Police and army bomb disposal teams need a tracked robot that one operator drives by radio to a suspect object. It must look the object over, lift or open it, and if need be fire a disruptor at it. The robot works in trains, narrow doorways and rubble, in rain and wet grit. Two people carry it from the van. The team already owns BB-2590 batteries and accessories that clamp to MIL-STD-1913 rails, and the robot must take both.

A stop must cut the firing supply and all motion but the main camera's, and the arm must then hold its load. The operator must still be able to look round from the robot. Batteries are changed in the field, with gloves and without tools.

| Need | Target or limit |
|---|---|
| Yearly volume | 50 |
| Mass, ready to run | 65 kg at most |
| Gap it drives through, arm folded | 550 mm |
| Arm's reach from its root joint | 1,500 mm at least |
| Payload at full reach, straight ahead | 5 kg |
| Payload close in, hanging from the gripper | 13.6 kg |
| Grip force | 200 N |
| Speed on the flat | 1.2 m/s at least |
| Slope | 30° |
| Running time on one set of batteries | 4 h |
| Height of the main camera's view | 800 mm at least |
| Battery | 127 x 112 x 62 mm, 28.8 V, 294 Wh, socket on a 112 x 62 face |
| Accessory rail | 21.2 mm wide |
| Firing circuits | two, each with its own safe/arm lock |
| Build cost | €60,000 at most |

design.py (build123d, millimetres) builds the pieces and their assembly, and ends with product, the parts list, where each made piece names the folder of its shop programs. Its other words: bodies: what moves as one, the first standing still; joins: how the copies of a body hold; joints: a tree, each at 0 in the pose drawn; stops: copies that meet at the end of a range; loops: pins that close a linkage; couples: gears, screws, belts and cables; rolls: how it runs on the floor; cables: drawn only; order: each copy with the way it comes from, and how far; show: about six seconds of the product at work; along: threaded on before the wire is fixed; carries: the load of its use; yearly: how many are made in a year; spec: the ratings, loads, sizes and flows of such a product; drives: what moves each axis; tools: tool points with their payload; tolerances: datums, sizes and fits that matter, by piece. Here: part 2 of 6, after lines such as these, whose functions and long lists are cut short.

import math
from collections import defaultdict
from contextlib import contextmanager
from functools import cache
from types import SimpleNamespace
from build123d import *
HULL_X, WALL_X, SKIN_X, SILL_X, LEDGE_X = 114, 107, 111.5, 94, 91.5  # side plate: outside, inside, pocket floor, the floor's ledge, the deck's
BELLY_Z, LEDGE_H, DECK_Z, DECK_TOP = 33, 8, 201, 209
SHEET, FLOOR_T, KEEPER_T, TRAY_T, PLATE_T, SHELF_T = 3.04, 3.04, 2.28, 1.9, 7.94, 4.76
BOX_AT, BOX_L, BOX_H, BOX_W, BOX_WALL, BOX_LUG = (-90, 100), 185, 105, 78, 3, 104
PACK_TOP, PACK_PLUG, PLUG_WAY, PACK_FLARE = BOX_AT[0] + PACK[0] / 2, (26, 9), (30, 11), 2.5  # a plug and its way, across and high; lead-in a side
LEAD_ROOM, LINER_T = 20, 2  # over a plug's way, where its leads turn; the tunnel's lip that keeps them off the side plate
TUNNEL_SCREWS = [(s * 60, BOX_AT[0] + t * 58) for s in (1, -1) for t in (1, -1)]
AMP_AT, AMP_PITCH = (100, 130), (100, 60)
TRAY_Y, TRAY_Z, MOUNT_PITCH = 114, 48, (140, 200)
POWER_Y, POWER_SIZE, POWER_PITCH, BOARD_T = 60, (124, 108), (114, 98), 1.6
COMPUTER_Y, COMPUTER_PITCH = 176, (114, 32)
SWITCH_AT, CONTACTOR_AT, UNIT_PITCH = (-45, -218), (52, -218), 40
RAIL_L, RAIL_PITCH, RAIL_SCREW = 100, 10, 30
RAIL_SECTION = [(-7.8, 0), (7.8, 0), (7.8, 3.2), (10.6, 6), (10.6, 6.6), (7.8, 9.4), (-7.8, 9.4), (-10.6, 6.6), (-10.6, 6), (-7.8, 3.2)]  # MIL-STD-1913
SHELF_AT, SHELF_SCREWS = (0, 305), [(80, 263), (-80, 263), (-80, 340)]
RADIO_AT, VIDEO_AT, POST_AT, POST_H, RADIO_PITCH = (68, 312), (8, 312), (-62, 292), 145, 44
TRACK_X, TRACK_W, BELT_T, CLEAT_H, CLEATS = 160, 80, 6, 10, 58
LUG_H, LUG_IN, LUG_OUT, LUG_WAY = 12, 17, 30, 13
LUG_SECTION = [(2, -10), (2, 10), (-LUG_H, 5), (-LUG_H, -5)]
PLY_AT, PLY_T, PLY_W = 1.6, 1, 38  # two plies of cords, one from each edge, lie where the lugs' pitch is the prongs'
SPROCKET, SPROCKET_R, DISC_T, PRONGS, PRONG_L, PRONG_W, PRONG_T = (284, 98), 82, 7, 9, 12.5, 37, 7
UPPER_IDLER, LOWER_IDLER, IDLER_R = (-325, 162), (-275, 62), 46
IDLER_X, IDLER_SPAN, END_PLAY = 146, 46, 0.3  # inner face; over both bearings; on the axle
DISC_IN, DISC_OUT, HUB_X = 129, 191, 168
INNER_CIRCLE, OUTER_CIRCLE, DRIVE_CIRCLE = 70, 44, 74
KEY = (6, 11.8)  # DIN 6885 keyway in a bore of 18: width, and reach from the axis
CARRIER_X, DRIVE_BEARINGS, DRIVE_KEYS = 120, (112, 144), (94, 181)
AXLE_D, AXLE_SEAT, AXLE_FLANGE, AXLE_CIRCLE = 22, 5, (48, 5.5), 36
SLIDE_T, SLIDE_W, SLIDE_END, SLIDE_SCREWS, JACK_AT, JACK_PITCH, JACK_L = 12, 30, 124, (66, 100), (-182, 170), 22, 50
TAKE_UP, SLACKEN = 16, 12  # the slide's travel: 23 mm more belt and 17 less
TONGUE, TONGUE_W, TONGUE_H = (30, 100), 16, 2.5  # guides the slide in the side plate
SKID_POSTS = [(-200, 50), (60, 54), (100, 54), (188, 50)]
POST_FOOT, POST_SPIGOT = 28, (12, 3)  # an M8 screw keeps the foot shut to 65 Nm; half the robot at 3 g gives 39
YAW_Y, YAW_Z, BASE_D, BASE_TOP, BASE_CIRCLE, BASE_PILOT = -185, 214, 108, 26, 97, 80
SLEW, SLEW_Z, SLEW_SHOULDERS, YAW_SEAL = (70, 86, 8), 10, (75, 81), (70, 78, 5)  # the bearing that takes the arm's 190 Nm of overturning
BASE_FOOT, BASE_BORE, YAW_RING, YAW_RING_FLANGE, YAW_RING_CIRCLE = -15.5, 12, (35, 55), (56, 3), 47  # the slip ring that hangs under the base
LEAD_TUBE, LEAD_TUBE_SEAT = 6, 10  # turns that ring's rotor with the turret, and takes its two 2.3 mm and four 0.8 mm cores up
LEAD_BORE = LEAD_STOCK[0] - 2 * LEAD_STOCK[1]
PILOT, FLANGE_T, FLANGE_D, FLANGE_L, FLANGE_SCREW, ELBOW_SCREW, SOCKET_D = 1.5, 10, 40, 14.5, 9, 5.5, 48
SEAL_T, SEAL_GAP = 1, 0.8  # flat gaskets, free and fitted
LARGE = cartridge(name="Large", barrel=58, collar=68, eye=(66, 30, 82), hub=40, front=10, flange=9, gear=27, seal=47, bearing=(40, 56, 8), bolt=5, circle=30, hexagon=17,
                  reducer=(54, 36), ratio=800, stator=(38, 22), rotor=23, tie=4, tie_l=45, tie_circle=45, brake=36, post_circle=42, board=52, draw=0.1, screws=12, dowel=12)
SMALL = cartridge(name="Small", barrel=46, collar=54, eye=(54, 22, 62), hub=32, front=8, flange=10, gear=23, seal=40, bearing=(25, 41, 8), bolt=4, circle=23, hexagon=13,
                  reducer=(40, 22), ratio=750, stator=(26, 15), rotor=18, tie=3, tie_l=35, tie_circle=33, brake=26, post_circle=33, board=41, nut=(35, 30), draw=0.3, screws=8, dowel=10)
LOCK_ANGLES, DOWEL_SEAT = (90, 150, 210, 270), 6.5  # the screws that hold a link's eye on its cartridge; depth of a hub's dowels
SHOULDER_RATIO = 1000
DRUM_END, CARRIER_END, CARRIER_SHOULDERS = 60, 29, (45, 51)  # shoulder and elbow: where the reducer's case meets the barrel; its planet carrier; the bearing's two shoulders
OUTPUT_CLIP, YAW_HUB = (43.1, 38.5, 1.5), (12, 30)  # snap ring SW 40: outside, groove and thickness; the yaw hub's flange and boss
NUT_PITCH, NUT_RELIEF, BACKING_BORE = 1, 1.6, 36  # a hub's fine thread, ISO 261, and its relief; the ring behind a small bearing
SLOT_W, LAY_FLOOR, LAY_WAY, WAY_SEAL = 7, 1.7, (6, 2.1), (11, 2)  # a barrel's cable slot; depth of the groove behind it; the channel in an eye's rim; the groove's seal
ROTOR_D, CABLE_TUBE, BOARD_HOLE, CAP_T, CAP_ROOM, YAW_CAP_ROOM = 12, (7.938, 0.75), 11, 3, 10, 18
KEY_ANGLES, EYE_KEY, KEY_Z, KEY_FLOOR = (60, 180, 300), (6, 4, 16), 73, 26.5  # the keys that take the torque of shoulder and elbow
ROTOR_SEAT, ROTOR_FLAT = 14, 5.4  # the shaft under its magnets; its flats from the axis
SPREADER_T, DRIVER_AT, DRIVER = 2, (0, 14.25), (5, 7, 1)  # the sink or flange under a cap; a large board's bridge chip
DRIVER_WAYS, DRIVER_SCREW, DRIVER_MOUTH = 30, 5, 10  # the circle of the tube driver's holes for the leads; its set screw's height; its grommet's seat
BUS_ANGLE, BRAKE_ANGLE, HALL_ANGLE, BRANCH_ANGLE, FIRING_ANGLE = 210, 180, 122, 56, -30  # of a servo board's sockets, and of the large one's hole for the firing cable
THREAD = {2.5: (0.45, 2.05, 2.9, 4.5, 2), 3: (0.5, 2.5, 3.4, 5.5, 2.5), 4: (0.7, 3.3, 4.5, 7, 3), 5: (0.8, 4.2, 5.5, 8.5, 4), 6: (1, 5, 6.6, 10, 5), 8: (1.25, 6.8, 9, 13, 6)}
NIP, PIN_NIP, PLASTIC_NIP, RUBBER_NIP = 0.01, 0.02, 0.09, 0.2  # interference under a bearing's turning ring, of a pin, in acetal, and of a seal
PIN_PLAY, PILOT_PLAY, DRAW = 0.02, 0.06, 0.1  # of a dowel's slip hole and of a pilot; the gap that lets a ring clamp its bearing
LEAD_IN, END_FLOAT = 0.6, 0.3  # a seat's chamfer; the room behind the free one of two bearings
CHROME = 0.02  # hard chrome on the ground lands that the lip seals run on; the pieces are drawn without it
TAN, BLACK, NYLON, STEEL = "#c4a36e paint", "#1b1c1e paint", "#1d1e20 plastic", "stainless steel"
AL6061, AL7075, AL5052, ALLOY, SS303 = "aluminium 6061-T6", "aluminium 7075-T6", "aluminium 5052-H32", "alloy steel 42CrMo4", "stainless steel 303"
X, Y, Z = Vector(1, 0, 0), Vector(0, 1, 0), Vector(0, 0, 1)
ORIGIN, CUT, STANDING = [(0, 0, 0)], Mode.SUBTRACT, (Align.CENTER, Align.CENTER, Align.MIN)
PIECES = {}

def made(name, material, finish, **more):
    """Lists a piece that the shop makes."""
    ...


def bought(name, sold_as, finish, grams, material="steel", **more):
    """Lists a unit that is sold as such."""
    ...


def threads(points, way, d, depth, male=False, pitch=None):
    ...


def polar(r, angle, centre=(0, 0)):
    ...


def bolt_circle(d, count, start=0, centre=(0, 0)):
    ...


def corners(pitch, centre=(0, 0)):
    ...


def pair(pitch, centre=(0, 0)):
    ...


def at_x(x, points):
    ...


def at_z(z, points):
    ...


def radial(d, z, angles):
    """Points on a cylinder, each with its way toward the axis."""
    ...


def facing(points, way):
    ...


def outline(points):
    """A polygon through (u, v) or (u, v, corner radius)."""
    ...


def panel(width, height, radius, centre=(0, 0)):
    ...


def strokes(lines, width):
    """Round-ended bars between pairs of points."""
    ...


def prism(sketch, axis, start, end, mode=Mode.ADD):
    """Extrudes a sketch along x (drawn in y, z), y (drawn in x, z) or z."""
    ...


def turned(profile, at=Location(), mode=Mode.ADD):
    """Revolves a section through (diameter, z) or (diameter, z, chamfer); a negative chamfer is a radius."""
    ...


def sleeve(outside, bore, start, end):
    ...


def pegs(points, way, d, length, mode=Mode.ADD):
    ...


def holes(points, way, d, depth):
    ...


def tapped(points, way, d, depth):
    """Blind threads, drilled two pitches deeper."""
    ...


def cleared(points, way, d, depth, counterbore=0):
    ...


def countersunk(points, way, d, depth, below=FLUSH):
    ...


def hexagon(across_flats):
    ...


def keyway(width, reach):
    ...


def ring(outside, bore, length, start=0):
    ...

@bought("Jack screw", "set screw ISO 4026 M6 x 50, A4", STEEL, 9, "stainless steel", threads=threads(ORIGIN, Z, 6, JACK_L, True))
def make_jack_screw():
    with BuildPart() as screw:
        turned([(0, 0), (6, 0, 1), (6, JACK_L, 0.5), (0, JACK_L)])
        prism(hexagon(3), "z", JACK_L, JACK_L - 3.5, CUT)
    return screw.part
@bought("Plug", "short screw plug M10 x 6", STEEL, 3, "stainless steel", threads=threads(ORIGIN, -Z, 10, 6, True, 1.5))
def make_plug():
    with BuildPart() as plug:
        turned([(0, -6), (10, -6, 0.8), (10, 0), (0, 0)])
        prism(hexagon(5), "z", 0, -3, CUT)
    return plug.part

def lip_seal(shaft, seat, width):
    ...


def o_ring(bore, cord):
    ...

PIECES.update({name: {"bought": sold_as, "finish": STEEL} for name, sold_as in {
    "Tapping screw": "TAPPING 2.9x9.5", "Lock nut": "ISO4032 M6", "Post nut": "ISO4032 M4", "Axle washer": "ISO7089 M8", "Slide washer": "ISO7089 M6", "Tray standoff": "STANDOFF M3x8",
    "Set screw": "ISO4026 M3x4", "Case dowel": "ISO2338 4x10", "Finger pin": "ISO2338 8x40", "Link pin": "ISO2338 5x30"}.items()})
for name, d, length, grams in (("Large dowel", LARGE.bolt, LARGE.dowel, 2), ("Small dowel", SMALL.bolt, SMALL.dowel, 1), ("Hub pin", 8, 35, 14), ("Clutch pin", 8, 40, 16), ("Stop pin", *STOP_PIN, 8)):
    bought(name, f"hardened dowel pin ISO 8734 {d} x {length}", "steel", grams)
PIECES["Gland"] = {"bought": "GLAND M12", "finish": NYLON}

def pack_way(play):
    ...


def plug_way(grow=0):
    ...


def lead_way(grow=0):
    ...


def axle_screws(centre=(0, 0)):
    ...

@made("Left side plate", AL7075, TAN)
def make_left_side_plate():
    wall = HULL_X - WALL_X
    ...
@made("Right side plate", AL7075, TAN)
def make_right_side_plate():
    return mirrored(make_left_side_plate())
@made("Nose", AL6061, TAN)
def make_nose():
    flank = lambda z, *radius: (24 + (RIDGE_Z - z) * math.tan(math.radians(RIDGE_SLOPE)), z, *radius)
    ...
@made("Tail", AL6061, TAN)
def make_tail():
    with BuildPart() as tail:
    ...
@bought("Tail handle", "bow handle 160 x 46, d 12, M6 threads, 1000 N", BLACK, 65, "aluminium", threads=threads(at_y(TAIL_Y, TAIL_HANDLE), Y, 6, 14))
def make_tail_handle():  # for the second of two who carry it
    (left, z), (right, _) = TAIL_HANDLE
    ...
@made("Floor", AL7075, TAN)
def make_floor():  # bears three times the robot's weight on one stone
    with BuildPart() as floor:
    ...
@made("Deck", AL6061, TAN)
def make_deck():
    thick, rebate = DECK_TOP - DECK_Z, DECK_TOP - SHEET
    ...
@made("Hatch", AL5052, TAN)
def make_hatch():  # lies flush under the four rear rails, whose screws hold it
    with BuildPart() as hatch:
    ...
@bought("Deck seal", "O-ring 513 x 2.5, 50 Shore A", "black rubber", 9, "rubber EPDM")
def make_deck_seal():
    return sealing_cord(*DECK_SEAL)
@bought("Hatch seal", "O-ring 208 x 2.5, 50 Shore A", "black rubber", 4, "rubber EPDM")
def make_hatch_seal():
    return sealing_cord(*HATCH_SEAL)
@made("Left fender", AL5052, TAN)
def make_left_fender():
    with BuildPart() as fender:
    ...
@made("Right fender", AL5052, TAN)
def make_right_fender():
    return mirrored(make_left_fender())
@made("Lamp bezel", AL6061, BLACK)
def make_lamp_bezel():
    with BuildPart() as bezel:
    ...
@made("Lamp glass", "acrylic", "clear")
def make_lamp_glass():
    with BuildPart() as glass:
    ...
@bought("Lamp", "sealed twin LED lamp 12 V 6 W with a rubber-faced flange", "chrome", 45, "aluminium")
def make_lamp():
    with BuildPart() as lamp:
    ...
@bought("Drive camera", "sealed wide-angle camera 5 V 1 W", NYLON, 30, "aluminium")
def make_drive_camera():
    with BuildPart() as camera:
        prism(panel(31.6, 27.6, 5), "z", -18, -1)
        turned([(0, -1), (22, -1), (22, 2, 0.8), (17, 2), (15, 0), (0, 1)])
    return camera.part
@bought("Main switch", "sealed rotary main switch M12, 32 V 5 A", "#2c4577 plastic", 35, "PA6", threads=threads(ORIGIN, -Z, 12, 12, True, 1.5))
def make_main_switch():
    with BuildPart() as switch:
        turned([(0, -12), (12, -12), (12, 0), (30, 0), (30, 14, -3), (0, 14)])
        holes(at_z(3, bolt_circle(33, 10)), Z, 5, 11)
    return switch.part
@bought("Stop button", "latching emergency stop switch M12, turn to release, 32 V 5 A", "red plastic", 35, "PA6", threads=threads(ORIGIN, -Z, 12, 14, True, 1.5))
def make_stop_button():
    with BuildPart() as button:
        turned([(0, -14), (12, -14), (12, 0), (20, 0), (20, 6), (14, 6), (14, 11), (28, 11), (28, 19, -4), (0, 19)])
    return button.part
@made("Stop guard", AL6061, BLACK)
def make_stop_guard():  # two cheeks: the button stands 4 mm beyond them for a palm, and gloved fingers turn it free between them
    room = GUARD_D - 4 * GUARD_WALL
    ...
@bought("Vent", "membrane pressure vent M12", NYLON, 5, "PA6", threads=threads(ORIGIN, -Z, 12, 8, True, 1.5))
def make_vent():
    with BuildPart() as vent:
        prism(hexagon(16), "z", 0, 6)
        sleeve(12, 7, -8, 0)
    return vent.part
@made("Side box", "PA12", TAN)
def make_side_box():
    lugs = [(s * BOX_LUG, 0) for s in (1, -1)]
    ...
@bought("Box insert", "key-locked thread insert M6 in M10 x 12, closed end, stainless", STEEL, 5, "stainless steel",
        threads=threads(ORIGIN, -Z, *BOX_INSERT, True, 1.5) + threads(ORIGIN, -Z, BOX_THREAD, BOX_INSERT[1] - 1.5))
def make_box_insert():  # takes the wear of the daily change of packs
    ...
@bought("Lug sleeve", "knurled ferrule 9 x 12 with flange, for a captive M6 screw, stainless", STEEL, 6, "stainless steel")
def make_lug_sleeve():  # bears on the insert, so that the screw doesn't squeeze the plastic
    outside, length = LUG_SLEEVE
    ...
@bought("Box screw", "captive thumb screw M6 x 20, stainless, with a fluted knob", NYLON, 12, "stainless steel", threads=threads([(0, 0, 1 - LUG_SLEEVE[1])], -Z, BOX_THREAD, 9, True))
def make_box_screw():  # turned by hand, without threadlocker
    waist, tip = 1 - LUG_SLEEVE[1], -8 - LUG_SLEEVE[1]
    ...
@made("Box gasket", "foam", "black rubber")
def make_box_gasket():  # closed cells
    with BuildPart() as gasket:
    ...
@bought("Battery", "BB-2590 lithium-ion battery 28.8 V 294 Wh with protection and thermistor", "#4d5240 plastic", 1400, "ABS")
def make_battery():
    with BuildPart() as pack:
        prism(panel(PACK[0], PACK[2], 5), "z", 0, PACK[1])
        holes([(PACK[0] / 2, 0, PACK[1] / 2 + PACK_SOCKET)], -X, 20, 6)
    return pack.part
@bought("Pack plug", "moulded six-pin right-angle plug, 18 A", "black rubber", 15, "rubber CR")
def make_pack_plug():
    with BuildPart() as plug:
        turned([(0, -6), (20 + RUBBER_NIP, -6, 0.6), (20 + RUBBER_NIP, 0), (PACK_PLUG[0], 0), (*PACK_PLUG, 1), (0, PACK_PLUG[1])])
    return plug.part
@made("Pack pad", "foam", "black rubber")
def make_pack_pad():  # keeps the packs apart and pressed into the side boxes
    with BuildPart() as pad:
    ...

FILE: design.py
@made("Pack tunnel", "PA12", NYLON)
def make_pack_tunnel():  # from window to window: all three packs slide out sideways
    (y, z), end, mouth = BOX_AT, WALL_X - 0.4, 8
    flares = [[Pos(s * x, 0, 0) * (Plane.YZ * pack_way(play)) for x, play in ((end, PACK_FLARE + 0.5), (end - mouth, 0.5))] for s in (1, -1)]
    with BuildPart() as tunnel:
        prism(pack_way(3.5) + plug_way(3), "x", -end, end)
        for s in (1, -1):
            prism(pack_way(PACK_FLARE + 2.5), "x", s * end, s * (end - mouth))
        pegs(at_z(BELLY_Z, TUNNEL_SCREWS), Z, 14, z - BELLY_Z)
        prism(strokes([TUNNEL_SCREWS[:2], TUNNEL_SCREWS[2:]], 3), "z", BELLY_Z, z)
        prism(pack_way(0.5) + plug_way(), "x", -end, end, CUT)
        for flare in flares:
            loft(flare, mode=CUT)
        for s, reach in ((1, 84), (-1, 24)):  # the leads follow their plugs along these slots
            prism(panel(2 * reach, 16, 3, (s * end, PACK_TOP + 1)), "z", z, DECK_Z, CUT)
            prism(lead_way(LINER_T) - lead_way() - pack_way(PACK_FLARE + 0.5), "x", s * end, s * HULL_X)
        prism(panel(90, 96, 8, (0, y)), "z", BELLY_Z, DECK_Z, CUT)
        holes(at_z(BELLY_Z, TUNNEL_SCREWS), Z, 2.2, 10)
    return tunnel.part


@bought("Track amplifier", "brushless servo amplifier 18 to 36 V, 20 A, 40 A peak, with brake output and a 100 W braking chopper and resistor", BLACK, 320, "aluminium", threads=threads(at_z(0, corners(AMP_PITCH)), -Z, 4, 10))
def make_track_amplifier():
    with BuildPart() as amplifier:
        prism(panel(112, 72, 3), "z", -22, 0)
        holes(at_z(0, corners(AMP_PITCH)), -Z, 4, 10)
    return amplifier.part


@bought("Network switch", "five-port Ethernet switch with video encoder 12 V 4 W", BLACK, 140, "aluminium", threads=threads(at_z(0, pair(UNIT_PITCH)), Z, 4, 9))
def make_network_switch():
    with BuildPart() as switch:
        prism(panel(90, 62, 3), "z", 0, 26)
        for k in range(-2, 3):
            prism(panel(13, 12, 0, (16 * k, 0)), "z", 16, 26, CUT)
        holes(at_z(0, pair(UNIT_PITCH)), Z, 4, 9)
    return switch.part


@bought("Contactor", "sealed DC contactor 100 A, coil 28 V 3 W", NYLON, 190, "PBT-GF30", threads=threads(at_z(0, pair(UNIT_PITCH)), Z, 4, 9))
def make_contactor():
    with BuildPart() as contactor:
        prism(panel(40, 54, 8), "z", 0, 11)
        pegs(ORIGIN, Z, 39, 48)
        pegs([(-10, 0, 48), (10, 0, 48)], Z, 8, 6)
        holes(at_z(0, pair(UNIT_PITCH)), Z, 4, 9)
    return contactor.part


@bought("Rubber mount", "rubber bobbin mount 15 x 15, M4 both ends", "black rubber", 8, "rubber", threads=threads(ORIGIN, Z, 4, 6.5) + threads([(0, 0, 15)], -Z, 4, 7.5))
def make_rubber_mount():
    with BuildPart() as mount:
        turned([(0, 6.5), (4, 6.5), (4, 0), (15, 0), (15, 15), (4, 15), (4, 7.5), (0, 7.5)])
    return mount.part


STANDOFFS = corners(POWER_PITCH, (0, POWER_Y)) + corners(COMPUTER_PITCH, (0, COMPUTER_Y))


@made("Tray", AL5052, "aluminium")
def make_tray():
    with BuildPart() as tray:
        with BuildSketch(), Locations((0, TRAY_Y)):
            RectangleRounded(156, 226, 6)
        extrude(amount=TRAY_T)
        prism(panel(84, 70, 8, (0, POWER_Y)), "z", 0, TRAY_T, CUT)
        cleared(at_z(0, corners(MOUNT_PITCH, (0, TRAY_Y))), Z, 4, TRAY_T)
        holes(at_z(0, STANDOFFS), Z, 4.2, TRAY_T)
    return tray.part


@made("Power board", "FR4", "green plastic")
def make_power_board():
    with BuildPart() as board:
        with BuildSketch():
            Rectangle(*POWER_SIZE)
            with Locations(*corners(POWER_PITCH)):
                Circle(1.6, mode=CUT)
        extrude(amount=BOARD_T)
    return board.part


@bought("Computer", "fanless embedded computer with inertial unit and satellite receiver 12 V 20 W", BLACK, 520, "aluminium")
def make_computer():
    with BuildPart() as computer:
        prism(panel(104, 96, 4), "z", 0, 44)
        prism(panel(124, 44, 4), "z", 0, 2)
        for k in range(-4, 5):
            prism(panel(5, 96, 0, (9 * k, 0)), "z", 34, 44, CUT)
        cleared(at_z(0, corners(COMPUTER_PITCH)), Z, 3, 2)
    return computer.part


def rail():
    with BuildPart() as part:
        prism(outline(RAIL_SECTION), "x", -RAIL_L / 2, RAIL_L / 2)
        for x in range(-40, 41, RAIL_PITCH):
            if abs(x) != RAIL_SCREW:
                prism(panel(5.3, 24, 0, (x, 0)), "z", 6.4, 9.4, CUT)
        cleared([(s * RAIL_SCREW, 0, 9.4) for s in (1, -1)], -Z, 4, 9.4, 4.4)
    return part.part


@made("Deck rail", "aluminium 6063-T6", BLACK)
def make_deck_rail():
    return rail()


PIECES["Hand rail"] = {**PIECES["Deck rail"], "finish": TAN}


@made("Radio shelf", AL5052, BLACK)
def make_radio_shelf():
    with BuildPart() as shelf:
        with BuildSketch(), Locations(SHELF_AT):
            RectangleRounded(184, 100, 8)
        extrude(amount=SHELF_T)
        for centre, size in ((RADIO_AT, (32, 24)), (VIDEO_AT, (44, 24)), ((-46, 330), (44, 32))):
            prism(panel(*size, 5, centre), "z", 0, SHELF_T, CUT)
        cleared(at_z(0, SHELF_SCREWS), Z, 4, SHELF_T)
        countersunk(at_z(0, pair(RADIO_PITCH, RADIO_AT) + pair(RADIO_PITCH, VIDEO_AT)), Z, 4, SHELF_T)
        countersunk(at_z(0, [POST_AT]), Z, 5, SHELF_T)
    return shelf.part


def radio_case(width, depth, height):
    with BuildPart() as case:
        prism(panel(width, depth, 6), "z", 0, height)
        chamfer(case.edges().group_by(Axis.Z)[-1], 3)
        for k in range(-2, 3):
            prism(panel(4, 6, 0, (8 * k, -depth / 2)), "z", 70, height - 20, CUT)
        prism(panel(width + 2, depth + 2, 7), "z", 56, 62)
        pegs([(s * 12, depth / 2, height - 22) for s in (1, -1)], Y, 13, 8)
        pegs([(0, -depth / 2, 40)], -Y, 15, 10)
        holes(at_z(0, pair(RADIO_PITCH)), Z, 4, 10)
    return case.part


@bought("Radio", "two-channel mesh data radio 2.4 GHz, 9 to 36 V, 15 W", "#1c201c paint", 850, "aluminium", threads=threads(at_z(0, pair(RADIO_PITCH)), Z, 4, 10))
def make_radio():
    return radio_case(64, 74, 200)


@bought("Video transmitter", "video transmitter 4.9 GHz with a powered camera port, 9 to 36 V, 10 W", "#1c201c paint", 550, "aluminium", threads=threads(at_z(0, pair(RADIO_PITCH)), Z, 4, 10) + threads(at_x(-25, pair(50, (0, 135))), X, 4, 8))
def make_video_transmitter():
    with BuildPart() as case:
        add(radio_case(50, 62, 184))
        holes(at_x(-25, pair(50, (0, 135))), X, 4, 8)
    return case.part


@made("Radio guard", AL5052, TAN)
def make_radio_guard():
    with BuildPart() as guard:
        prism(outline([(-44, -30, 6), (-30, -45, 6), (30, -45, 6), (30, 45, 6), (-44, 45, 6)]), "z", 0, SHELF_T)
        cleared(at_z(0, pair(50)), Z, 4, SHELF_T)
    return guard.part


@made("Camera post", AL6061, BLACK)
def make_camera_post():
    with BuildPart() as post:
        turned([(0, 0), (24, 0, 0.5), (24, POST_H, 2), (0, POST_H)])
        tapped(ORIGIN, Z, 5, 10)
        tapped([(0, 0, POST_H)], -Z, 6, 11)
    return post.part


@bought("Deck camera", "sealed bullet camera on a swivel 12 V 2 W", BLACK, 120, "aluminium", threads=threads(ORIGIN, -Z, 6, 8, True))
def make_deck_camera():
    with BuildPart() as camera:
        pegs(ORIGIN, -Z, 6, 8)
        prism(panel(36, 32, 5), "z", 0, 44)
        chamfer(camera.edges().group_by(Axis.Z)[-1], 3)
        turned([(0, 0), (20, 0), (20, 24), (25, 26), (25, 40, 1), (20, 40), (19, 37), (0, 37)], facing([(0, 0, 29)], -X)[0])
    return camera.part


# ======== Running gear; round pieces have z along their axle, measured from the middle of the hull

WHEELS = [(LOWER_IDLER, IDLER_R), (SPROCKET, SPROCKET_R), (UPPER_IDLER, IDLER_R)]


def belt_runs():
    """For each wheel: centre, radius, and the angles at which the belt meets and leaves it."""
    leaves = [math.degrees(math.atan2(b[1] - a[1], b[0] - a[0]) - math.acos((r - q) / math.dist(a, b))) for (a, r), (b, q) in zip(WHEELS, WHEELS[1:] + WHEELS[:1])]
    return [(centre, r, leaves[k - 1], leaves[k - 1] + (leaves[k] - leaves[k - 1]) % 360) for k, (centre, r) in enumerate(WHEELS)]


def belt_loop(grow):
    runs = belt_runs()
    with BuildSketch() as loop:
        with BuildLine():
            for (centre, r, on, off), (following, q, _, _) in zip(runs, runs[1:] + runs[:1]):
                ThreePointArc(*[polar(r + grow, a, centre) for a in (on, (on + off) / 2, off)])
                Line(polar(r + grow, off, centre), polar(q + grow, off, following))
        make_face()
    return loop.sketch


def cleat_places():
    """Even steps along the cords, each on the belt's inside with x outward; the first lies at the back of the sprocket."""
    runs, stretches = belt_runs(), []
    for (centre, r, on, off), (following, q, _, _) in zip(runs, runs[1:] + runs[:1]):
        stretches += [((r + PLY_AT) * math.radians(off - on), centre, r, on, True), (math.dist(polar(r, off, centre), polar(q, off, following)), centre, r, off, False)]
    whole, first = sum(s[0] for s in stretches), stretches[0][0] + stretches[1][0] + (SPROCKET_R + PLY_AT) * math.pi / 2
    for k in range(CLEATS):
        run = (first + k * whole / CLEATS) % whole
        for length, centre, r, angle, curved in stretches:
            if run <= length:
                yield Pos(*centre) * Rot(0, 0, angle + curved * math.degrees(run / (r + PLY_AT))) * Pos(r, 0 if curved else run)
                break
            run -= length


PLIES = [Pos(0, 0, s * (TRACK_W - PLY_W) / 2) for s in (1, -1)]


@bought("Track cord", "endless rubberised aramid cord ply 38 x 1, 1693 long, 15 kN", "#262422 rubber", 75, "aramid fabric")
def make_track_cord():  # a pair stretches 0.1% under the drive's peak pull of 610 N
    with BuildPart() as ply:
        prism(belt_loop(PLY_AT + PLY_T / 2) - belt_loop(PLY_AT - PLY_T / 2), "z", -PLY_W / 2, PLY_W / 2)
    return ply.part


@made("Track", "rubber NR", "#262422 rubber")
def make_track():
    places, tip, cords = list(cleat_places()), BELT_T + CLEAT_H, make_track_cord()
    cleats = [outline([(4, -8), (top, -4), (top, 4), (4, 8)]) for top in (tip, tip - 3)]
    lug = outline(LUG_SECTION)
    with BuildPart() as track:
        prism(belt_loop(BELT_T) - belt_loop(0), "z", -TRACK_W / 2, TRACK_W / 2)
        for half, s in enumerate((1, -1)):
            prism(Sketch([(at * cleats[(k + half) % 2]).face() for k, at in enumerate(places)]), "z", 0, s * TRACK_W / 2)
            prism(Sketch([(at * lug).face() for at in places[1 - half::2]]), "z", s * LUG_IN, s * LUG_OUT)
        add([at * cords for at in PLIES], mode=CUT)
    return track.part


def sprocket_half(bore, windows):
    """A spoked disc whose prongs fill the gaps between the belt's lugs, with a degree of play."""
    with BuildSketch() as prongs:
        with PolarLocations(SPROCKET_R, PRONGS, 180 / PRONGS):
            RectangleRounded(2 * PRONG_T, PRONG_W, 3)
        Circle(SPROCKET_R, mode=Mode.INTERSECT)
    with BuildPart() as half:
        with BuildSketch():
            Circle(SPROCKET_R)
            Circle(bore / 2, mode=CUT)
            for window, count in windows:
                with PolarLocations(0, count):
                    add(window, mode=CUT)
        extrude(amount=DISC_T)
        prism(prongs.sketch, "z", DISC_T, DISC_T + PRONG_L)
    return half.part


@made("Outer sprocket half", AL6061, BLACK)
def make_outer_sprocket_half():
    cell = outline([(*polar(33, -19), 3.5), (*polar(52, -25), 4), (*polar(70, -13), 3.5), (*polar(70, 13), 3.5), (*polar(52, 25), 4), (*polar(33, 19), 3.5)])
    fork = outline([(*polar(58, 30), 3.5), (*polar(70, 19), 3.5), (*polar(70, 41), 3.5)])
    blank = sprocket_half(28.1, [(cell, 6), (fork, 6)])
    with BuildPart() as half:
        add(blank)
        cleared(at_z(0, bolt_circle(OUTER_CIRCLE, 6, 30)), Z, 5, DISC_T)
    return half.part


@made("Inner sprocket half", AL6061, BLACK)
def make_inner_sprocket_half():
    blank = sprocket_half(58.1, [(outline([(*polar(46, -14), 4), (*polar(70, -16), 4), (*polar(70, 16), 4), (*polar(46, 14), 4)]), PRONGS)])
    with BuildPart() as half:
        add(blank)
        countersunk(at_z(0, bolt_circle(INNER_CIRCLE, 3, 60)), Z, 5, DISC_T)
    return half.part


@made("Sprocket hub", AL7075, BLACK)
def make_sprocket_hub():
    with BuildPart() as hub:
        turned([(53, DISC_IN - 4), (58, DISC_IN - 4, 0.5), (58, DISC_IN), (82, DISC_IN), (82, DISC_IN + 9, 0.5), (59, DISC_IN + 9), (59, DISC_OUT, 0.5), (28, DISC_OUT),
                (28, DISC_OUT + 4, 0.5), (18, DISC_OUT + 4), (18, HUB_X, 0.5), (53, HUB_X)])
        prism(keyway(*KEY), "z", HUB_X, DISC_OUT + 4, CUT)  # DIN 6885
        holes(at_z(DISC_IN, bolt_circle(INNER_CIRCLE, 3, 60)), Z, 5, 9)
        tapped(at_z(DISC_OUT, bolt_circle(OUTER_CIRCLE, 6, 30)), -Z, 5, 10)
    return hub.part


@made("Drive carrier", AL6061, BLACK)
def make_drive_carrier():  # draws out with its shaft, which frees the motor
    with BuildPart() as carrier:
        turned([(42, WALL_X, 0.5), (49.95, WALL_X, 0.5), (49.95, HULL_X), (92, HULL_X), (92, CARRIER_X, 0.5), (50, CARRIER_X), (50, 165, 1), (35, 165, 0.5), (35, 158), (31, 158), (31, 156 + END_FLOAT), (42, 156 + END_FLOAT)])
        countersunk(at_z(CARRIER_X, bolt_circle(DRIVE_CIRCLE, 4, 45)), -Z, 6, CARRIER_X - HULL_X)
    return carrier.part


@made("Drive shaft", SS303, STEEL)
def make_drive_shaft():
    (inner, outer), seat = DRIVE_BEARINGS, 20 + NIP
    with BuildPart() as shaft:
        turned([(0, 81), (17.97, 81, 0.8), (17.97, 109), (seat, 109, 0.5), (seat, inner + 12), (25, inner + 12), (25, outer), (seat, outer), (seat, HUB_X, 0.4), (17.97, HUB_X), (17.97, 194, 0.8), (0, 194)])
        prism(strokes([((0, z - 7), (0, z + 7)) for z in DRIVE_KEYS], 6), "x", 5.5, 10, CUT)  # DIN 6885
        tapped([(0, 0, 194)], -Z, 6, 15)
    return shaft.part


@bought("Drive key", "parallel key DIN 6885 A 6 x 6 x 20", "steel", 5)
def make_drive_key():
    with BuildPart() as key:
        prism(strokes([((0, -7), (0, 7))], 6), "x", 5.5, 11.5)
    return key.part


@bought("Hub washer", "washer ISO 7094 6.6 x 22 x 2", STEEL, 5, "stainless steel")
def make_hub_washer():
    return ring(22, 6.6, 2)


@bought("Drive seal", "rotary lip seal 20 x 35 x 7", "black rubber", 7, "rubber NBR")
def make_drive_seal():
    return lip_seal(20, 35, 7)


TRACK_MOTOR = "brushless planetary gear motor 28 V 400 W, 25:1, 22 Nm, with brake and encoder"


@bought("Track motor", TRACK_MOTOR, BLACK, 1750, threads=threads(at_z(WALL_X, bolt_circle(DRIVE_CIRCLE, 4, 45)), -Z, 6, 14))
def make_track_motor():
    with BuildPart() as motor:
        turned([(0, 12), (60, 12, 2), (60, 30), (84, 30, 2), (84, 66), (88, 66), (88, WALL_X), (41.95, WALL_X), (41.95, DRIVE_BEARINGS[0], 0.5), (32.2, DRIVE_BEARINGS[0]), (32.2, 76), (0, 76)])
        holes(at_z(WALL_X, bolt_circle(DRIVE_CIRCLE, 4, 45)), -Z, 6, 14)
    return motor.part


@bought("Track motor output", TRACK_MOTOR, "steel", 150)
def make_track_motor_output():
    with BuildPart() as output:
        sleeve(32, 18, 76.1, 108)
        prism(keyway(*KEY), "z", 76, 108, CUT)
    return output.part


@made("Idler", "acetal (POM)", NYLON)
def make_idler():
    width, seat, groove = 53.5, 28 - PLASTIC_NIP, (TRACK_X + LUG_IN - 2 - IDLER_X, TRACK_X + LUG_OUT + 2 - IDLER_X)
    with BuildPart() as idler:
        turned([(seat, 0, 0.5), (2 * IDLER_R, 0, 1), (2 * IDLER_R, groove[0]), (64, groove[0]), (64, groove[1]), (2 * IDLER_R, groove[1]), (2 * IDLER_R, width, 1),
                (seat, width, 0.5), (seat, IDLER_SPAN - 8), (24, IDLER_SPAN - 8), (24, 8), (seat, 8)])
        holes(at_z(0, bolt_circle(46, 9)), Z, 12, width)
        holes(at_z(width, bolt_circle(77, 18, 10)), -Z, 9, width - groove[1])
    return idler.part


def axle(face):
    """Its flange is screwed to that face. The bearings slide on, and the end washer seats on the axle without loading them."""
    root, back, end, stub = face - AXLE_SEAT + 0.3, face + AXLE_FLANGE[1], IDLER_X + IDLER_SPAN + END_PLAY, AXLE_D - 0.05
    with BuildPart() as part:
        turned([(0, root), (stub, root, 0.5), (stub, face), (AXLE_FLANGE[0], face), (AXLE_FLANGE[0], back, 0.5), (stub, back, -2), (stub, IDLER_X - 2, 1), (16, IDLER_X - 2), (16, IDLER_X),
                (11.97, IDLER_X), (11.97, end, 0.5), (0, end)])
        holes([(0, 0, root)], Z, 15, IDLER_X - 12 - root)
        cleared(at_z(back, axle_screws()), -Z, 5, AXLE_FLANGE[1])
        tapped([(0, 0, end)], -Z, 8, 13)
    return part.part


@made("Lower axle", ALLOY, "zinc steel")
def make_lower_axle():
    return axle(HULL_X)


@made("Upper axle", ALLOY, "zinc steel")
def make_upper_axle():
    return axle(HULL_X + SLIDE_T)


@made("Tension slide", AL7075, BLACK)
def make_tension_slide():
    with BuildPart() as slide:
        with BuildSketch() as sketch:
            Circle(AXLE_FLANGE[0] / 2)
            add(panel(SLIDE_END, SLIDE_W, 2, (SLIDE_END / 2, 0)))
            fillet([v for v in sketch.vertices() if 0 < v.X < AXLE_FLANGE[0] / 2], 9)
        extrude(amount=SLIDE_T)
        prism(strokes([[(u, 0) for u in TONGUE]], TONGUE_W), "z", 0, 0.2 - TONGUE_H)
        prism(strokes([((SLIDE_SCREWS[0] - SLACKEN, 0), (SLIDE_SCREWS[1] + TAKE_UP, 0))], THREAD[6][2]), "z", -TONGUE_H, SLIDE_T, CUT)
        holes([(0, 0, SLIDE_T)], -Z, AXLE_D, SLIDE_T)
        holes(at_z(0, axle_screws()), Z, 5, SLIDE_T)
    return slide.part


@made("Jack block", AL7075, BLACK)
def make_jack_block():
    with BuildPart() as block:
        with BuildSketch():
            RectangleRounded(12, 32, 2)
        extrude(amount=13)
        cleared(at_z(0, pair(JACK_PITCH)), Z, 4, 13)
        holes([(6, 0, 6.5)], -X, 6, 12)
    return block.part


@made("Skid", "HDPE", "#55565a plastic")
def make_skid():
    sole = BELT_T + CLEAT_H + 0.2
    with BuildPart() as skid:
        prism(outline([(-214, 63, 11), (-214, 41, 12), (-186, sole, 25), (-30, sole, 50), (45, 42, 50), (112, 42, 40), (160, sole, 30), (205, sole, 20), (222, 30, 3), (216, 40, 3), (201, 40, 8.5), (201, 63, 11), (175, 63, 11), (175, 36, 8.5), (163, 36, 8.5),
                       (116, 66, 30), (42, 66, 30), (-32, 33, 40), (-186, 33, 9), (-186, 63, 11)]), "z", -TRACK_W / 2, TRACK_W / 2)
        for s in (1, -1):  # ways for the belt's lugs
            prism(panel(460, 2 * LUG_WAY, 0, (0, sole)), "z", s * (LUG_IN - 2), s * (LUG_OUT + 2), CUT)
        holes(at_z(-TRACK_W / 2, SKID_POSTS + [(80, 54), (40, 52), (21, 45), (120, 50)]), Z, 14, TRACK_W)
    return skid.part


@made("Skid post", AL7075, BLACK)
def make_skid_post():
    start, end, stub, root = TRACK_X - TRACK_W / 2, TRACK_X + TRACK_W / 2, POST_SPIGOT[0] - 0.05, HULL_X - POST_SPIGOT[1] + 0.3
    with BuildPart() as post:
        turned([(0, root), (stub, root, 0.4), (stub, HULL_X), (POST_FOOT, HULL_X, 0.3), (POST_FOOT, start, 2), (13.9, start), (13.9, end, 0.8), (0, end)])
        tapped([(0, 0, root)], Z, 8, 16.5)
        tapped([(0, 0, end)], -Z, 6, 16)
    return post.part


# ======== Joint cartridges: z from the output face to the cap, x toward the link's cable way

def retainer_screws(c):
    return bolt_circle(c.collar - 6.5, c.screws, 180 / c.screws)


def reducer_dowels(c):
    return [polar(c.way, a) for a in (30, -30)]


def tie_screws(c):
    return bolt_circle(c.tie_circle, 6)[1:]


def board_posts(c):
    return bolt_circle(c.post_circle, 3, 30)

def barrel(c, mouth):
    """mouth: the section at the output end, from the reducer's bore round to the seat of the link's eye."""
    stator, step = c.stator[0], c.step
    with BuildPart() as part:
        turned([*mouth, (c.barrel - 0.06, step, 0.4),
                (c.spigot - 0.06, step), (c.spigot - 0.06, step + 2), (c.spigot - 2.4, step + 2), (c.spigot - 2.4, step + 4), (c.spigot - 0.06, step + 4), (c.spigot - 0.06, c.end, 0.5),
                (stator, c.end, 0.4), (stator, c.room + 2), (stator - 2, c.room + 2), (stator - 2, c.room), (21, c.room, 0.3), (21, c.web + 2 - END_FLOAT), (18, c.web + 2 - END_FLOAT), (18, c.web), (c.reducer[0], c.web)])
        cleared(at_z(c.end, tie_screws(c)), -Z, c.tie, c.end - c.web)
        holes(at_z(c.end, reducer_dowels(c)), -Z, c.bolt + PIN_PLAY, c.end - c.web)  # take the reducer's torque
        holes([(c.way, 0, c.end)], -Z, 5.2, c.end - c.web)  # cable way from the board to the link
        prism(strokes([((0, c.web + 4.5), (0, c.web + 11))], SLOT_W), "x", c.way, c.barrel, CUT)
        holes([(0, c.lead, c.end)], -Z, 4.1, 6)  # for the stator's leads
        for points, way in radial(c.barrel, c.lock, LOCK_ANGLES):
            tapped(points, way, 4, 7.6)
    return part.part


def arm_barrel(c, mouth):
    blank = barrel(c, mouth)
    with BuildPart() as part:
        add(blank)
        prism(strokes([((0, c.web + 4.5), (0, c.step))], SLOT_W), "x", c.barrel / 2 - LAY_FLOOR, c.barrel, CUT)  # the cable lies here while the eye slides on
    return part.part


def key_seated(blank, angles):
    key = make_eye_key()
    with BuildPart() as part:
        add(blank)
        add([Rot(0, 0, a) * key for a in angles], mode=CUT)  # DIN 6885-3
    return part.part


def retainer(c, seat):
    """seat: the section that bears on the bearing's outer ring, from the outside in."""
    with BuildPart() as part:
        turned([(c.seal, 2.5, 0.3), (c.collar, 2.5, 0.4), (c.collar, c.front - c.draw, 0.4), *seat, (c.hub + 4, 6.5), (c.seal, 6.5)])
        cleared(at_z(2.5, retainer_screws(c)), Z, 2.5, c.front - 2.5, c.front - 5)
    return part.part


def hub_land(c):
    return c.hub - 0.03 - 2 * CHROME


def hub_thread(c, male):
    start = c.thread[0] if male else c.bearing_end
    return threads([(0, 0, start)], Z, c.bearing[0], c.thread[1] - start, male, NUT_PITCH)


def hub_screws(c):
    return at_z(0, bolt_circle(c.circle, 6, 30))


def hub(c, section):
    with BuildPart() as part:
        turned([(0, 0), *section, (0, c.thread[1])])
        prism(hexagon(c.hexagon), "z", 0, c.gear, CUT)
        tapped(hub_screws(c), Z, c.bolt, 1.5 * c.bolt)
        holes(at_z(0, bolt_circle(c.circle, 2)), Z, c.bolt - PIN_NIP, DOWEL_SEAT)
    return part.part


def ring_nut(c):
    """Clamps the bearing's inner ring against the hub's flange; a pin spanner tightens it, on threadlocker.
    Its 12 kN (42 Nm) keep the faces shut to 83 Nm of tilt"""
    (outside, face), bore, start, end = c.nut, c.bearing[0], c.bearing_end, c.thread[1]
    with BuildPart() as part:
        turned([(bore, start), (face, start), (face, start + 0.5), (outside, start + 0.5), (outside, end, 0.3), (bore, end)])
        holes(at_z(end, bolt_circle((bore + outside) / 2, 6)), -Z, 2.5, 2.5)
    return part.part


def flatted(outside, length, start):
    """A ring whose bore has the rotor shaft's flat."""
    with BuildPart() as part:
        sleeve(outside, ROTOR_D + 0.06, start, start + length)
        prism(panel(1, 7, 0, (ROTOR_FLAT + 0.53, 0)), "z", start, start + length)
    return part.part


def rotor_shaft(c):  # its flats drive the reducer and the brake's disc, which both slide off
    start, end, seat = c.web - 8, c.brake_z + 10.5, ROTOR_D + NIP
    with BuildPart() as part:
        turned([(8.5, start), (seat, start, 0.4), (seat, c.room), (ROTOR_SEAT, c.room), (ROTOR_SEAT, c.end - 1.5), (seat, c.end - 1.5), (seat, end, 0.4), (8.5, end)])
        for a, b in ((start, c.web), (c.brake_z, end)):
            prism(panel(2, ROTOR_D, 0, (ROTOR_FLAT + 1, 0)), "z", a, b, CUT)
    return part.part


def end_plate(c):
    with BuildPart() as part:
        turned([(21.03, c.end - 1.5, 0.3), (c.stator[0] - 0.04, c.end - 1.5, 0.3), (c.stator[0] - 0.04, c.end), (c.spigot - 1, c.end), (c.spigot - 1, c.brake_z, 0.4), (18, c.brake_z), (18, c.end + 3.5), (21.03, c.end + 3.5)])
        cleared(at_z(c.brake_z, tie_screws(c)), -Z, c.tie, 5)
        holes([(c.way, 0, c.brake_z)], -Z, 6, 5)
        holes([(0, c.lead, c.brake_z)], -Z, 4.1, 7)
        holes(at_z(c.brake_z, board_posts(c)), -Z, 2.5, 5)
    return part.part


def cap(c, room):
    inside = c.board_z + BOARD_T + room
    with BuildPart() as part:
        turned([(c.spigot, c.end - 6.7, 0.4), (c.barrel - 0.2, c.end - 6.7), (c.barrel - 0.2, inside + CAP_T, 1.5), (0, inside + CAP_T), (0, inside), (c.spigot, inside)])
        cleared(at_z(inside, board_posts(c)), Z, 2.5, CAP_T)
    return part.part


def reducer_case(c, section):
    with BuildPart() as part:
        turned([*section, (c.reducer[0] - 0.04, c.web, 0.5), (17.2, c.web)])
        holes(at_z(c.web, tie_screws(c)), -Z, c.tie, 9)
        holes(at_z(c.web, reducer_dowels(c)), -Z, c.bolt - PIN_NIP, DOWEL_SEAT)
    return part.part


def reducer_output(c):
    with BuildPart() as part:
        prism(hexagon(c.hexagon + PIN_NIP), "z", 4, c.gear)  # pressed into the hub, so that the joint has no play
        pegs([(0, 0, c.gear)], Z, 30, 9.9)
        holes(ORIGIN, Z, 8, c.web)
    return part.part


def drum_output(c):
    """The planet carrier, which ends in the joint's hub."""
    land, (shoulder, room), (_, groove, clip) = c.hub - 0.03, CARRIER_SHOULDERS, OUTPUT_CLIP
    with BuildPart() as part:
        turned([(c.hexagon, 0, 0.4), (land, 0, 0.5), (land, c.flange - clip), (groove, c.flange - clip), (groove, c.flange), (land, c.flange), (land, c.bearing_end), (shoulder, c.bearing_end),
                (shoulder, c.bearing_end + 1), (room - 1, c.bearing_end + 1), (room - 1, CARRIER_END - 0.1), (8, CARRIER_END - 0.1), (8, 4), (c.hexagon, 4)])
        holes(hub_screws(c), Z, c.bolt, 1.5 * c.bolt)
        holes(at_z(0, bolt_circle(c.circle, 2)), Z, c.bolt + PIN_PLAY, DOWEL_SEAT)
    return part.part


def inner_reducer(c):
    """Case, output and input of a reducer that lies inside its barrel."""
    case = reducer_case(c, [(17.2, c.gear + 10), (30.2, c.gear + 10), (30.2, c.gear), (c.reducer[0] - 0.04, c.gear)])
    return case, reducer_output(c), flatted(17, c.reducer[1] - 10.6, c.gear + 10.1)


def drum_reducer(c):
    """Case, output and input of a reducer whose case is the joint's drum: it holds the bearing and carries the link's eye."""
    seat, room, drum = c.bearing[1], CARRIER_SHOULDERS[1], c.barrel - 0.06
    case = reducer_case(c, [(17.2, CARRIER_END), (room, CARRIER_END), (room, c.bearing_end), (seat, c.bearing_end), (seat, c.front, 0.4), (c.collar, c.front, 0.4), (c.collar, c.eye[1], 0.8),
                            (drum, c.eye[1]), (drum, DRUM_END, 0.5), (c.reducer[0] - 0.04, DRUM_END)])
    with BuildPart() as part:
        add(case)
        holes(at_z(c.front, retainer_screws(c)), Z, 2.5, 7)
    return part.part, drum_output(c), flatted(17, c.web - CARRIER_END - 0.6, CARRIER_END + 0.1)


def brake(c):
    with BuildPart() as part:
        pegs([(0, 0, c.brake_z)], Z, c.brake, 8)
        prism(strokes([((0, 0), p) for p in board_posts(c)], 6), "z", c.brake_z, c.brake_z + 3)
        holes([(0, 0, c.brake_z)], Z, 20, 8)
        cleared(at_z(c.brake_z, board_posts(c)), Z, 2.5, 3)
    return part.part


def servo_board(c, cable_hole=False):
    with BuildPart() as board:
        with BuildSketch():
            Circle(c.board / 2)
            Circle(BOARD_HOLE / 2, mode=CUT)
            with Locations(*board_posts(c)):
                Circle(1.35, mode=CUT)
            if cable_hole:
                with Locations(polar(c.way, FIRING_ANGLE)):
                    Circle(1.5, mode=CUT)
        extrude(amount=BOARD_T)
    return board.part


BRAKE = "spring-applied brake 24 V 4 W, {} Nm".format


def cartridge_units(c, motor, brake_nm, grams):
    """The bought insides of one size of cartridge"""
    bore, outside, width = c.bearing
    bearing, stopper, middle = f"full-complement crossed roller bearing {bore} x {outside} x {width}", BRAKE(brake_nm), (bore + outside) / 2
    units = {
        "bearing outer ring": (bearing, "steel", ring(outside, middle + 0.2, width, c.flange), {}),
        "bearing inner ring": (bearing, "steel", ring(middle - 0.2, bore, width, c.flange), {}),
        "stator": (motor, "copper", ring(c.stator[0] - 0.05, c.rotor + 0.6, c.stator[1], c.room + 2), {}),
        "rotor": (motor, "steel", ring(c.rotor, ROTOR_SEAT + 0.05, c.stator[1] - 4, c.room + 4), {}),
        "brake": (stopper, "blackened steel", brake(c), {}),
        "brake disc": (stopper, "steel", flatted(19.6, 7, c.brake_z + 0.5), {}),
        "lip seal": (f"rotary lip seal {c.hub} x {c.seal} x 4", "black rubber", lip_seal(c.hub, c.seal, 4), {"material": "rubber NBR"}),
        "O-ring": (f"ORING {c.spigot - 2.5}x1.5", "black rubber", o_ring(c.spigot - 2.5, 1.5), {"material": "rubber NBR"}),
    }
    for (name, (sold_as, finish, _, more)), mass in zip(units.items(), grams):
        bought(f"{c.name} {name}", sold_as, finish, mass, **more)
    return {name: unit[2] for name, unit in units.items()}


def reducer_unit(name, c, sold_as, grams, finish="blackened steel", front=(), output=()):
    """Lists a reducer's case, output and input. front and output: the threads that face the joint"""
    bought(f"{name} reducer", sold_as, finish, grams[0], threads=[*threads(at_z(c.web, tie_screws(c)), -Z, c.tie, 9), *front])
    bought(f"{name} reducer output", sold_as, "steel", grams[1], **({"threads": output} if output else {}))
    bought(f"{name} reducer input", sold_as, "steel", grams[2])


LARGE_UNITS = cartridge_units(LARGE, "frameless brushless motor 38 x 22 with Hall sensors, 28 V 150 W, 0.27 Nm", 0.16, (35, 28, 85, 30, 50, 8, 3, 1))
SMALL_UNITS = cartridge_units(SMALL, "frameless brushless motor 26 x 15 with Hall sensors, 28 V 80 W, 0.065 Nm", 0.04, (28, 22, 25, 8, 18, 8, 3, 1))
# A gear maker builds the reducers to order, case-hardened, to fit the joints' drums: no stock unit is so slim, and each type has to prove its rating on the bench.
# Shoulder and elbow: the last stage fills the collar (ring 61 teeth, sun 35, eight planets, module 1, faces of 9), and leaves 94 of 250 Nm to the compound stage behind it.
# Five stepped planets share each compound stage's load. Large: module 1, faces of 12, 220 MPa at the roots by Lewis at 100 Nm. Small: module 0.7, faces of 6, 470 MPa at 60 Nm
DRUM_REDUCER, YAW_REDUCER, SMALL_REDUCER = drum_reducer(LARGE), inner_reducer(LARGE), inner_reducer(SMALL)
for name, ratio in (("Shoulder", SHOULDER_RATIO), ("Large", LARGE.ratio)):
    reducer_unit(name, LARGE, f"hollow compound planetary reducer 68 x 63 with output flange, {ratio}:1, eight planets of module 1, 170 Nm", (660, 275, 13), TAN,
                 threads(at_z(LARGE.front, retainer_screws(LARGE)), Z, 2.5, 7), threads(hub_screws(LARGE), Z, LARGE.bolt, 1.5 * LARGE.bolt))
reducer_unit("Yaw", LARGE, f"hollow compound planetary reducer 54 x 36, {LARGE.ratio}:1, five planets of module 1, 80 Nm", (395, 75, 10))
reducer_unit("Small", SMALL, f"hollow compound planetary reducer 40 x 22, {SMALL.ratio}:1, five planets of module 0.7, 35 Nm", (115, 55, 8))
for part in ("brake", "brake disc"):
    PIECES[f"Yaw {part}"] = {**PIECES[f"Large {part}"], "bought": BRAKE(0.08)}


@bought("Eye key", "low parallel key DIN 6885-3 A 6 x 4 x 16", "steel", 3)
def make_eye_key():
    width, height, length = EYE_KEY
    with BuildPart() as key:
        prism(strokes([pair(length - width, (0, KEY_Z))], width), "x", KEY_FLOOR, KEY_FLOOR + height)
    return key.part


@bought("Output snap ring", "flat snap ring SW 40 x 1.5", "blackened steel", 3)
def make_output_snap_ring():  # backs up the bond of a large bearing's inner ring
    outside, groove, thick = OUTPUT_CLIP
    with BuildPart() as clip:
        sleeve(outside, groove, LARGE.flange - thick, LARGE.flange)
        prism(keyway(2, outside), "z", 0, LARGE.flange, CUT)
    return clip.part


@made("Large barrel", AL7075, TAN)
def make_large_barrel():  # its rim centres it on the reducer's spigot, and stays clear of the case's shoulder
    rim = DRUM_END + END_FLOAT
    return key_seated(arm_barrel(LARGE, [(LARGE.reducer[0], rim, 0.4), (LARGE.barrel - 0.06, rim, 0.3)]), KEY_ANGLES)


@made("Small barrel", AL7075, TAN)
def make_small_barrel():  # the bearing's seat runs on past the reducer's face, so that the backing ring bears on that
    c, seat, floor = SMALL, SMALL.bearing[1], SMALL.gear + END_FLOAT
    blank = arm_barrel(c, [(c.reducer[0], floor), (seat, floor), (seat, c.front, 0.4), (c.collar, c.front, 0.4), (c.collar, c.eye[1], 0.8), (c.barrel - 0.06, c.eye[1])])
    with BuildPart() as part:
        add(blank)
        tapped(at_z(c.front, retainer_screws(c)), Z, 2.5, 7)
    return part.part


@made("Backing ring", SS303, STEEL)
def make_backing_ring():  # a small bearing's shoulder, on the reducer's steel case: the retainer's 10 kN give 45 MPa
    return ring(SMALL.bearing[1] - PILOT_PLAY, BACKING_BORE, SMALL.gear - SMALL.bearing_end, SMALL.bearing_end)


@made("Large retainer", AL7075, "#5c5140 paint")
def make_large_retainer():  # centred by the bearing, which stands proud of its seat
    c, recess, room = LARGE, LARGE.bearing[1] + PILOT_PLAY, CARRIER_SHOULDERS[1]
    return retainer(c, [(recess, c.front - c.draw, 0.2), (recess, c.flange), (room, c.flange), (room, c.flange - 0.5), (c.hub + 4, c.flange - 0.5)])


@made("Small retainer", AL7075, "#5c5140 paint")
def make_small_retainer():
    c, spigot = SMALL, SMALL.bearing[1] - PILOT_PLAY
    return retainer(c, [(spigot, c.front - c.draw), (spigot, c.flange, 0.3), (c.hub + 4, c.flange)])


@made("Large hub", ALLOY, "blackened steel")
def make_large_hub():  # holds the yaw reducer's output to the arm's base
    (flange, boss), pilot = YAW_HUB, LARGE.hub - 0.03
    return hub(LARGE, [(pilot, 0, 0.5), (pilot, flange, 0.5), (boss, flange), (boss, LARGE.thread[1], 0.6)])


@made("Small hub", ALLOY, "hard chrome", threads=hub_thread(SMALL, True))
def make_small_hub():
    c, thread, seat, (start, end) = SMALL, SMALL.bearing[0], SMALL.bearing[0] + NIP, SMALL.thread
    return hub(c, [(hub_land(c), 0, 0.5), (hub_land(c), c.flange), (seat, c.flange), (seat, start - NUT_RELIEF), (thread - NUT_RELIEF, start - NUT_RELIEF), (thread - NUT_RELIEF, start),
                   (thread, start), (thread, end, 0.6)])


@made("Small ring nut", SS303, STEEL, threads=hub_thread(SMALL, False))
def make_small_ring_nut():
    return ring_nut(SMALL)


@made("Way seal", "rubber EPDM", "black rubber")
def make_way_seal():  # pushed in under a link's eye, it shuts the barrel's cable groove
    with BuildPart() as seal:
        with BuildSketch():
            RectangleRounded(SLOT_W, WAY_SEAL[0], 0.5)
        extrude(amount=WAY_SEAL[1])
    return seal.part


@made("Large rotor shaft", SS303, STEEL)
def make_large_rotor_shaft():
    return rotor_shaft(LARGE)


@made("Small rotor shaft", SS303, STEEL)
def make_small_rotor_shaft():
    return rotor_shaft(SMALL)


@made("Large end plate", AL7075, "aluminium")
def make_large_end_plate():
    return end_plate(LARGE)


@made("Small end plate", AL7075, "aluminium")
def make_small_end_plate():
    return end_plate(SMALL)


@made("Large cap", AL6061, TAN)
def make_large_cap():
    return cap(LARGE, CAP_ROOM)


@made("Yaw cap", AL6061, TAN)
def make_yaw_cap():
    return cap(LARGE, YAW_CAP_ROOM)


@made("Small cap", AL6061, TAN)
def make_small_cap():
    return cap(SMALL, CAP_ROOM)


def cable_tube(c):
    return ring(CABLE_TUBE[0], CABLE_TUBE[0] - 2 * CABLE_TUBE[1], c.board_z - 6, 4)


@made("Large cable tube", "stainless steel 304", STEEL)
def make_large_cable_tube():
    return cable_tube(LARGE)


@made("Small cable tube", "stainless steel 304", STEEL)
def make_small_cable_tube():
    return cable_tube(SMALL)


@made("Large servo board", "FR4", "green plastic")
def make_large_servo_board():
    return servo_board(LARGE, cable_hole=True)


@made("Grip board", "FR4", "green plastic")
def make_grip_board():
    return servo_board(LARGE)


@bought("Driver chip", "three-phase bridge chip DRV8316T", NYLON, 0.1, "epoxy")
def make_driver_chip():
    with BuildPart() as chip:
        Box(*DRIVER, align=STANDING)
    return chip.part


@bought("Thermal pad", "thermal pad 5 x 7 x 1, 6 W/mK", "grey rubber", 0.1, "silicone")
def make_thermal_pad():
    with BuildPart() as pad:
        Box(*DRIVER[:2], SEAL_T, align=STANDING)
    return pad.part


@made("Heat sink", AL6061, "aluminium")
def make_heat_sink():  # leads the bridge's heat into the cap
    with BuildPart() as sink:
        pegs([(0, 0, CAP_ROOM)], -Z, LARGE.board, SPREADER_T)
        prism(panel(DRIVER[0] + 0.6, DRIVER[1] + 0.6, 0.6, DRIVER_AT), "z", DRIVER[2] + SEAL_GAP, CAP_ROOM)
        cleared(at_z(CAP_ROOM, board_posts(LARGE)), -Z, 2.5, SPREADER_T)
    return sink.part


@made("Small servo board", "FR4", "green plastic")
def make_small_servo_board():
    return servo_board(SMALL)


@bought("Lead grommet", "sleeve grommet 4.3 x 2.4 x 5", "black rubber", 0.1, "silicone")
def make_lead_grommet():
    return ring(4.3, 2.4, 5)


@bought("Stator grommet", "sleeve grommet 4.3 x 3.2 x 5", "black rubber", 0.1, "silicone")
def make_stator_grommet():
    return ring(4.3, 3.2, 5)


@bought("Bus grommet", "sleeve grommet 6.2 x 5.2 x 5", "black rubber", 0.1, "silicone")
def make_bus_grommet():
    return ring(6.2, 5.2, 5)


@bought("Large hub grommet", "plug grommet 17.5 x 6.2 x 4", "black rubber", 1, "silicone")
def make_large_hub_grommet():  # keeps the twisting cable off the tube's edge
    return ring(LARGE.hexagon + 0.5, 6.2, 4)


@bought("Small hub grommet", "plug grommet 13.5 x 6.2 x 4", "black rubber", 0.5, "silicone")
def make_small_hub_grommet():
    return ring(SMALL.hexagon + 0.5, 6.2, 4)


@bought("Motor encoder ring", "reflective code ring 25 x 12, 200 lines on a radius of 11", "chrome", 3, "aluminium")
def make_motor_encoder_ring():  # 2 mm under its optical reader
    with BuildPart() as part:
        turned([(ROTOR_D + 0.04, 0), (25, 0), (25, 2.9), (20, 2.9), (20, 2), (ROTOR_D + 0.04, 2)])
    return part.part


@bought("Output encoder ring", "NdFeB ring magnet 19 x 8 x 2, two poles across its diameter", "blackened steel", 3)
def make_output_encoder_ring():  # gives its angle sensor 50 mT
    return ring(19, 8, 2)


def spacer(length, stud):
    with BuildPart() as part:
        prism(hexagon(4), "z", 0, length)
        pegs(ORIGIN, -Z, 2.5, stud)
        holes([(0, 0, length)], -Z, 2.5, 6.5)
    return part.part


SPACERS = {length: spacer(length, stud) for length, stud in ((12, 7), (CAP_ROOM, 6), (CAP_ROOM - SPREADER_T, 6))}
for length, shape in SPACERS.items():
    bought(f"Spacer {length}", f"hexagon spacer M2.5 x {length}, male and female", "brass", length / 8, "brass",
           threads=threads(ORIGIN, -Z, 2.5, round(-shape.bounding_box().min.Z), True) + threads([(0, 0, length)], -Z, 2.5, 6.5))
SLIP_RING, YAW_SLIP_RING = "capsule slip ring 10 mm, 8 ways of 2 A", "capsule slip ring 35 x 55 with flange, 2 ways of 20 A and 4 signals"
ROLL_SLIP_RING = "capsule slip ring 10 mm with flange, 8 ways of 2 A"


def flanged(body, c, room):
    """A slip ring whose three ears lie between the spacers and the cap; its leads turn its rotor."""
    top = BOARD_T + room
    with BuildPart() as part:
        add(body)
        prism(strokes([((0, 0), p) for p in board_posts(c)], 6), "z", top - SPREADER_T, top)
        cleared(at_z(top, board_posts(c)), -Z, 2.5, SPREADER_T)
    return part.part


@bought("Slip ring", SLIP_RING, NYLON, 4, "PBT-GF30")
def make_slip_ring():
    with BuildPart() as part:
        turned([(6.5, 0), (10, 0), (10, BOARD_T + CAP_ROOM), (0, BOARD_T + CAP_ROOM), (0, 8), (6.5, 8)])
    return part.part


@bought("Slip ring rotor", SLIP_RING, "brass", 2, "brass")
def make_slip_ring_rotor():
    return ring(6.38, 4.4, 15.9, -8)


@bought("Roll slip ring", ROLL_SLIP_RING, NYLON, 5, "PBT-GF30")
def make_roll_slip_ring():
    return flanged(make_slip_ring(), SMALL, CAP_ROOM)


@bought("Roll slip ring rotor", ROLL_SLIP_RING, "brass", 2, "brass")
def make_roll_slip_ring_rotor():
    return ring(6.1, 4.4, 15.9, -8)


@bought("Yaw slip ring", YAW_SLIP_RING, NYLON, 90, "PBT-GF30")
def make_yaw_slip_ring():
    (body, length), (flange, thick), pilot = YAW_RING, YAW_RING_FLANGE, BASE_BORE - 0.1
    with BuildPart() as part:
        turned([(0, -length), (body, -length, 1), (body, -thick), (flange, -thick), (flange, 0), (pilot, 0), (pilot, 3, 0.3), (9.2, 3), (9.2, 5 - length), (0, 5 - length)])
        cleared(at_z(0, bolt_circle(YAW_RING_CIRCLE, 3)), -Z, 3, thick)
    return part.part


@bought("Yaw slip ring rotor", YAW_SLIP_RING, "brass", 20, "brass")
def make_yaw_slip_ring_rotor():
    socket, bore, foot = LEAD_TUBE + 0.1, LEAD_BORE, 5.1 - YAW_RING[1]
    with BuildPart() as part:
        turned([(bore, foot), (9, foot), (9, LEAD_TUBE_SEAT), (socket, LEAD_TUBE_SEAT, 0.3), (socket, 0), (bore, 0)])
    return part.part


@made("Lead tube", "stainless steel 304", STEEL)
def make_lead_tube():
    return ring(LEAD_TUBE, LEAD_BORE, LARGE.board_z + BOARD_T + CAP_ROOM - SPREADER_T - BASE_FOOT)


@made("Tube driver", AL6061, "aluminium")
def make_tube_driver():  # lies between the yaw board's spacers and turns the lead tube by a set screw
    bore, under = LEAD_TUBE + 0.1, CAP_ROOM - SPREADER_T
    with BuildPart() as part:
        turned([(bore, 2), (14, 2, 0.4), (14, under), (LARGE.board - 2, under), (LARGE.board - 2, CAP_ROOM, 0.4), (DRIVER_MOUTH, CAP_ROOM), (DRIVER_MOUTH, under), (bore, under)])
        cleared(at_z(CAP_ROOM, board_posts(LARGE)), -Z, 2.5, SPREADER_T)
        holes(at_z(CAP_ROOM, bolt_circle(DRIVER_WAYS, 3, BUS_ANGLE)), -Z, 14, SPREADER_T)
        holes([(0, 0, DRIVER_SCREW)], Y, 3, 7)  # the key reaches it over the flat bridge chip
    return part.part


@bought("Tube grommet", "plug grommet 10.2 x 4.8 x 2", "black rubber", 0.2, "silicone")
def make_tube_grommet():  # keeps the leads off the lead tube's edge
    return ring(DRIVER_MOUTH + 0.2, 4.8, SPREADER_T)

# ======== Turret and flippers

@made("Arm base", AL7075, BLACK)
def make_arm_base():
    deck, rim, room, pilot = DECK_TOP - YAW_Z, SLEW_Z + SLEW[2] + 2 - DRAW, SLEW_SHOULDERS[1], LARGE.hub + PILOT_PLAY
    boss = YAW_RING_FLANGE[0]
    with BuildPart() as base:
        turned([(BASE_BORE, BASE_FOOT), (boss, BASE_FOOT, 0.5), (boss, deck - 4), (BASE_PILOT - 0.05, deck - 4, 0.8), (BASE_PILOT - 0.05, deck), (BASE_D, deck), (BASE_D, rim, 0.4), (SLEW[1], rim, 0.4), (SLEW[1], SLEW_Z), (room, SLEW_Z),
                (room, PILOT), (pilot, PILOT, 0.3), (pilot, 0), (BASE_BORE, 0)])
        cleared(at_z(rim, bolt_circle(BASE_CIRCLE, 6)), -Z, 6, rim - deck)
        cleared(at_z(BASE_FOOT, bolt_circle(LARGE.circle, 6, 30)), Z, 5, -BASE_FOOT, -BASE_FOOT - FLANGE_T)
        tapped(at_z(BASE_FOOT, bolt_circle(YAW_RING_CIRCLE, 3)), Z, 3, 8)
        holes(at_z(0, bolt_circle(LARGE.circle, 2)), -Z, LARGE.bolt + PIN_PLAY, DOWEL_SEAT)
    return base.part


@made("Base ring", AL7075, BLACK)
def make_base_ring():
    low, seal = SLEW_Z + SLEW[2], BASE_TOP - YAW_SEAL[2]
    with BuildPart() as part:
        turned([(SLEW_SHOULDERS[1], low), (SLEW[1] - PILOT_PLAY, low, 0.3), (SLEW[1] - PILOT_PLAY, low + 2), (BASE_D, low + 2, 0.4), (BASE_D, BASE_TOP, 0.4), (YAW_SEAL[1], BASE_TOP, 0.4),
                (YAW_SEAL[1], seal), (76, seal), (76, low + 1.5), (SLEW_SHOULDERS[1], low + 1.5)])
        cleared(at_z(BASE_TOP, bolt_circle(BASE_CIRCLE, 6)), -Z, 6, BASE_TOP - low)
    return part.part
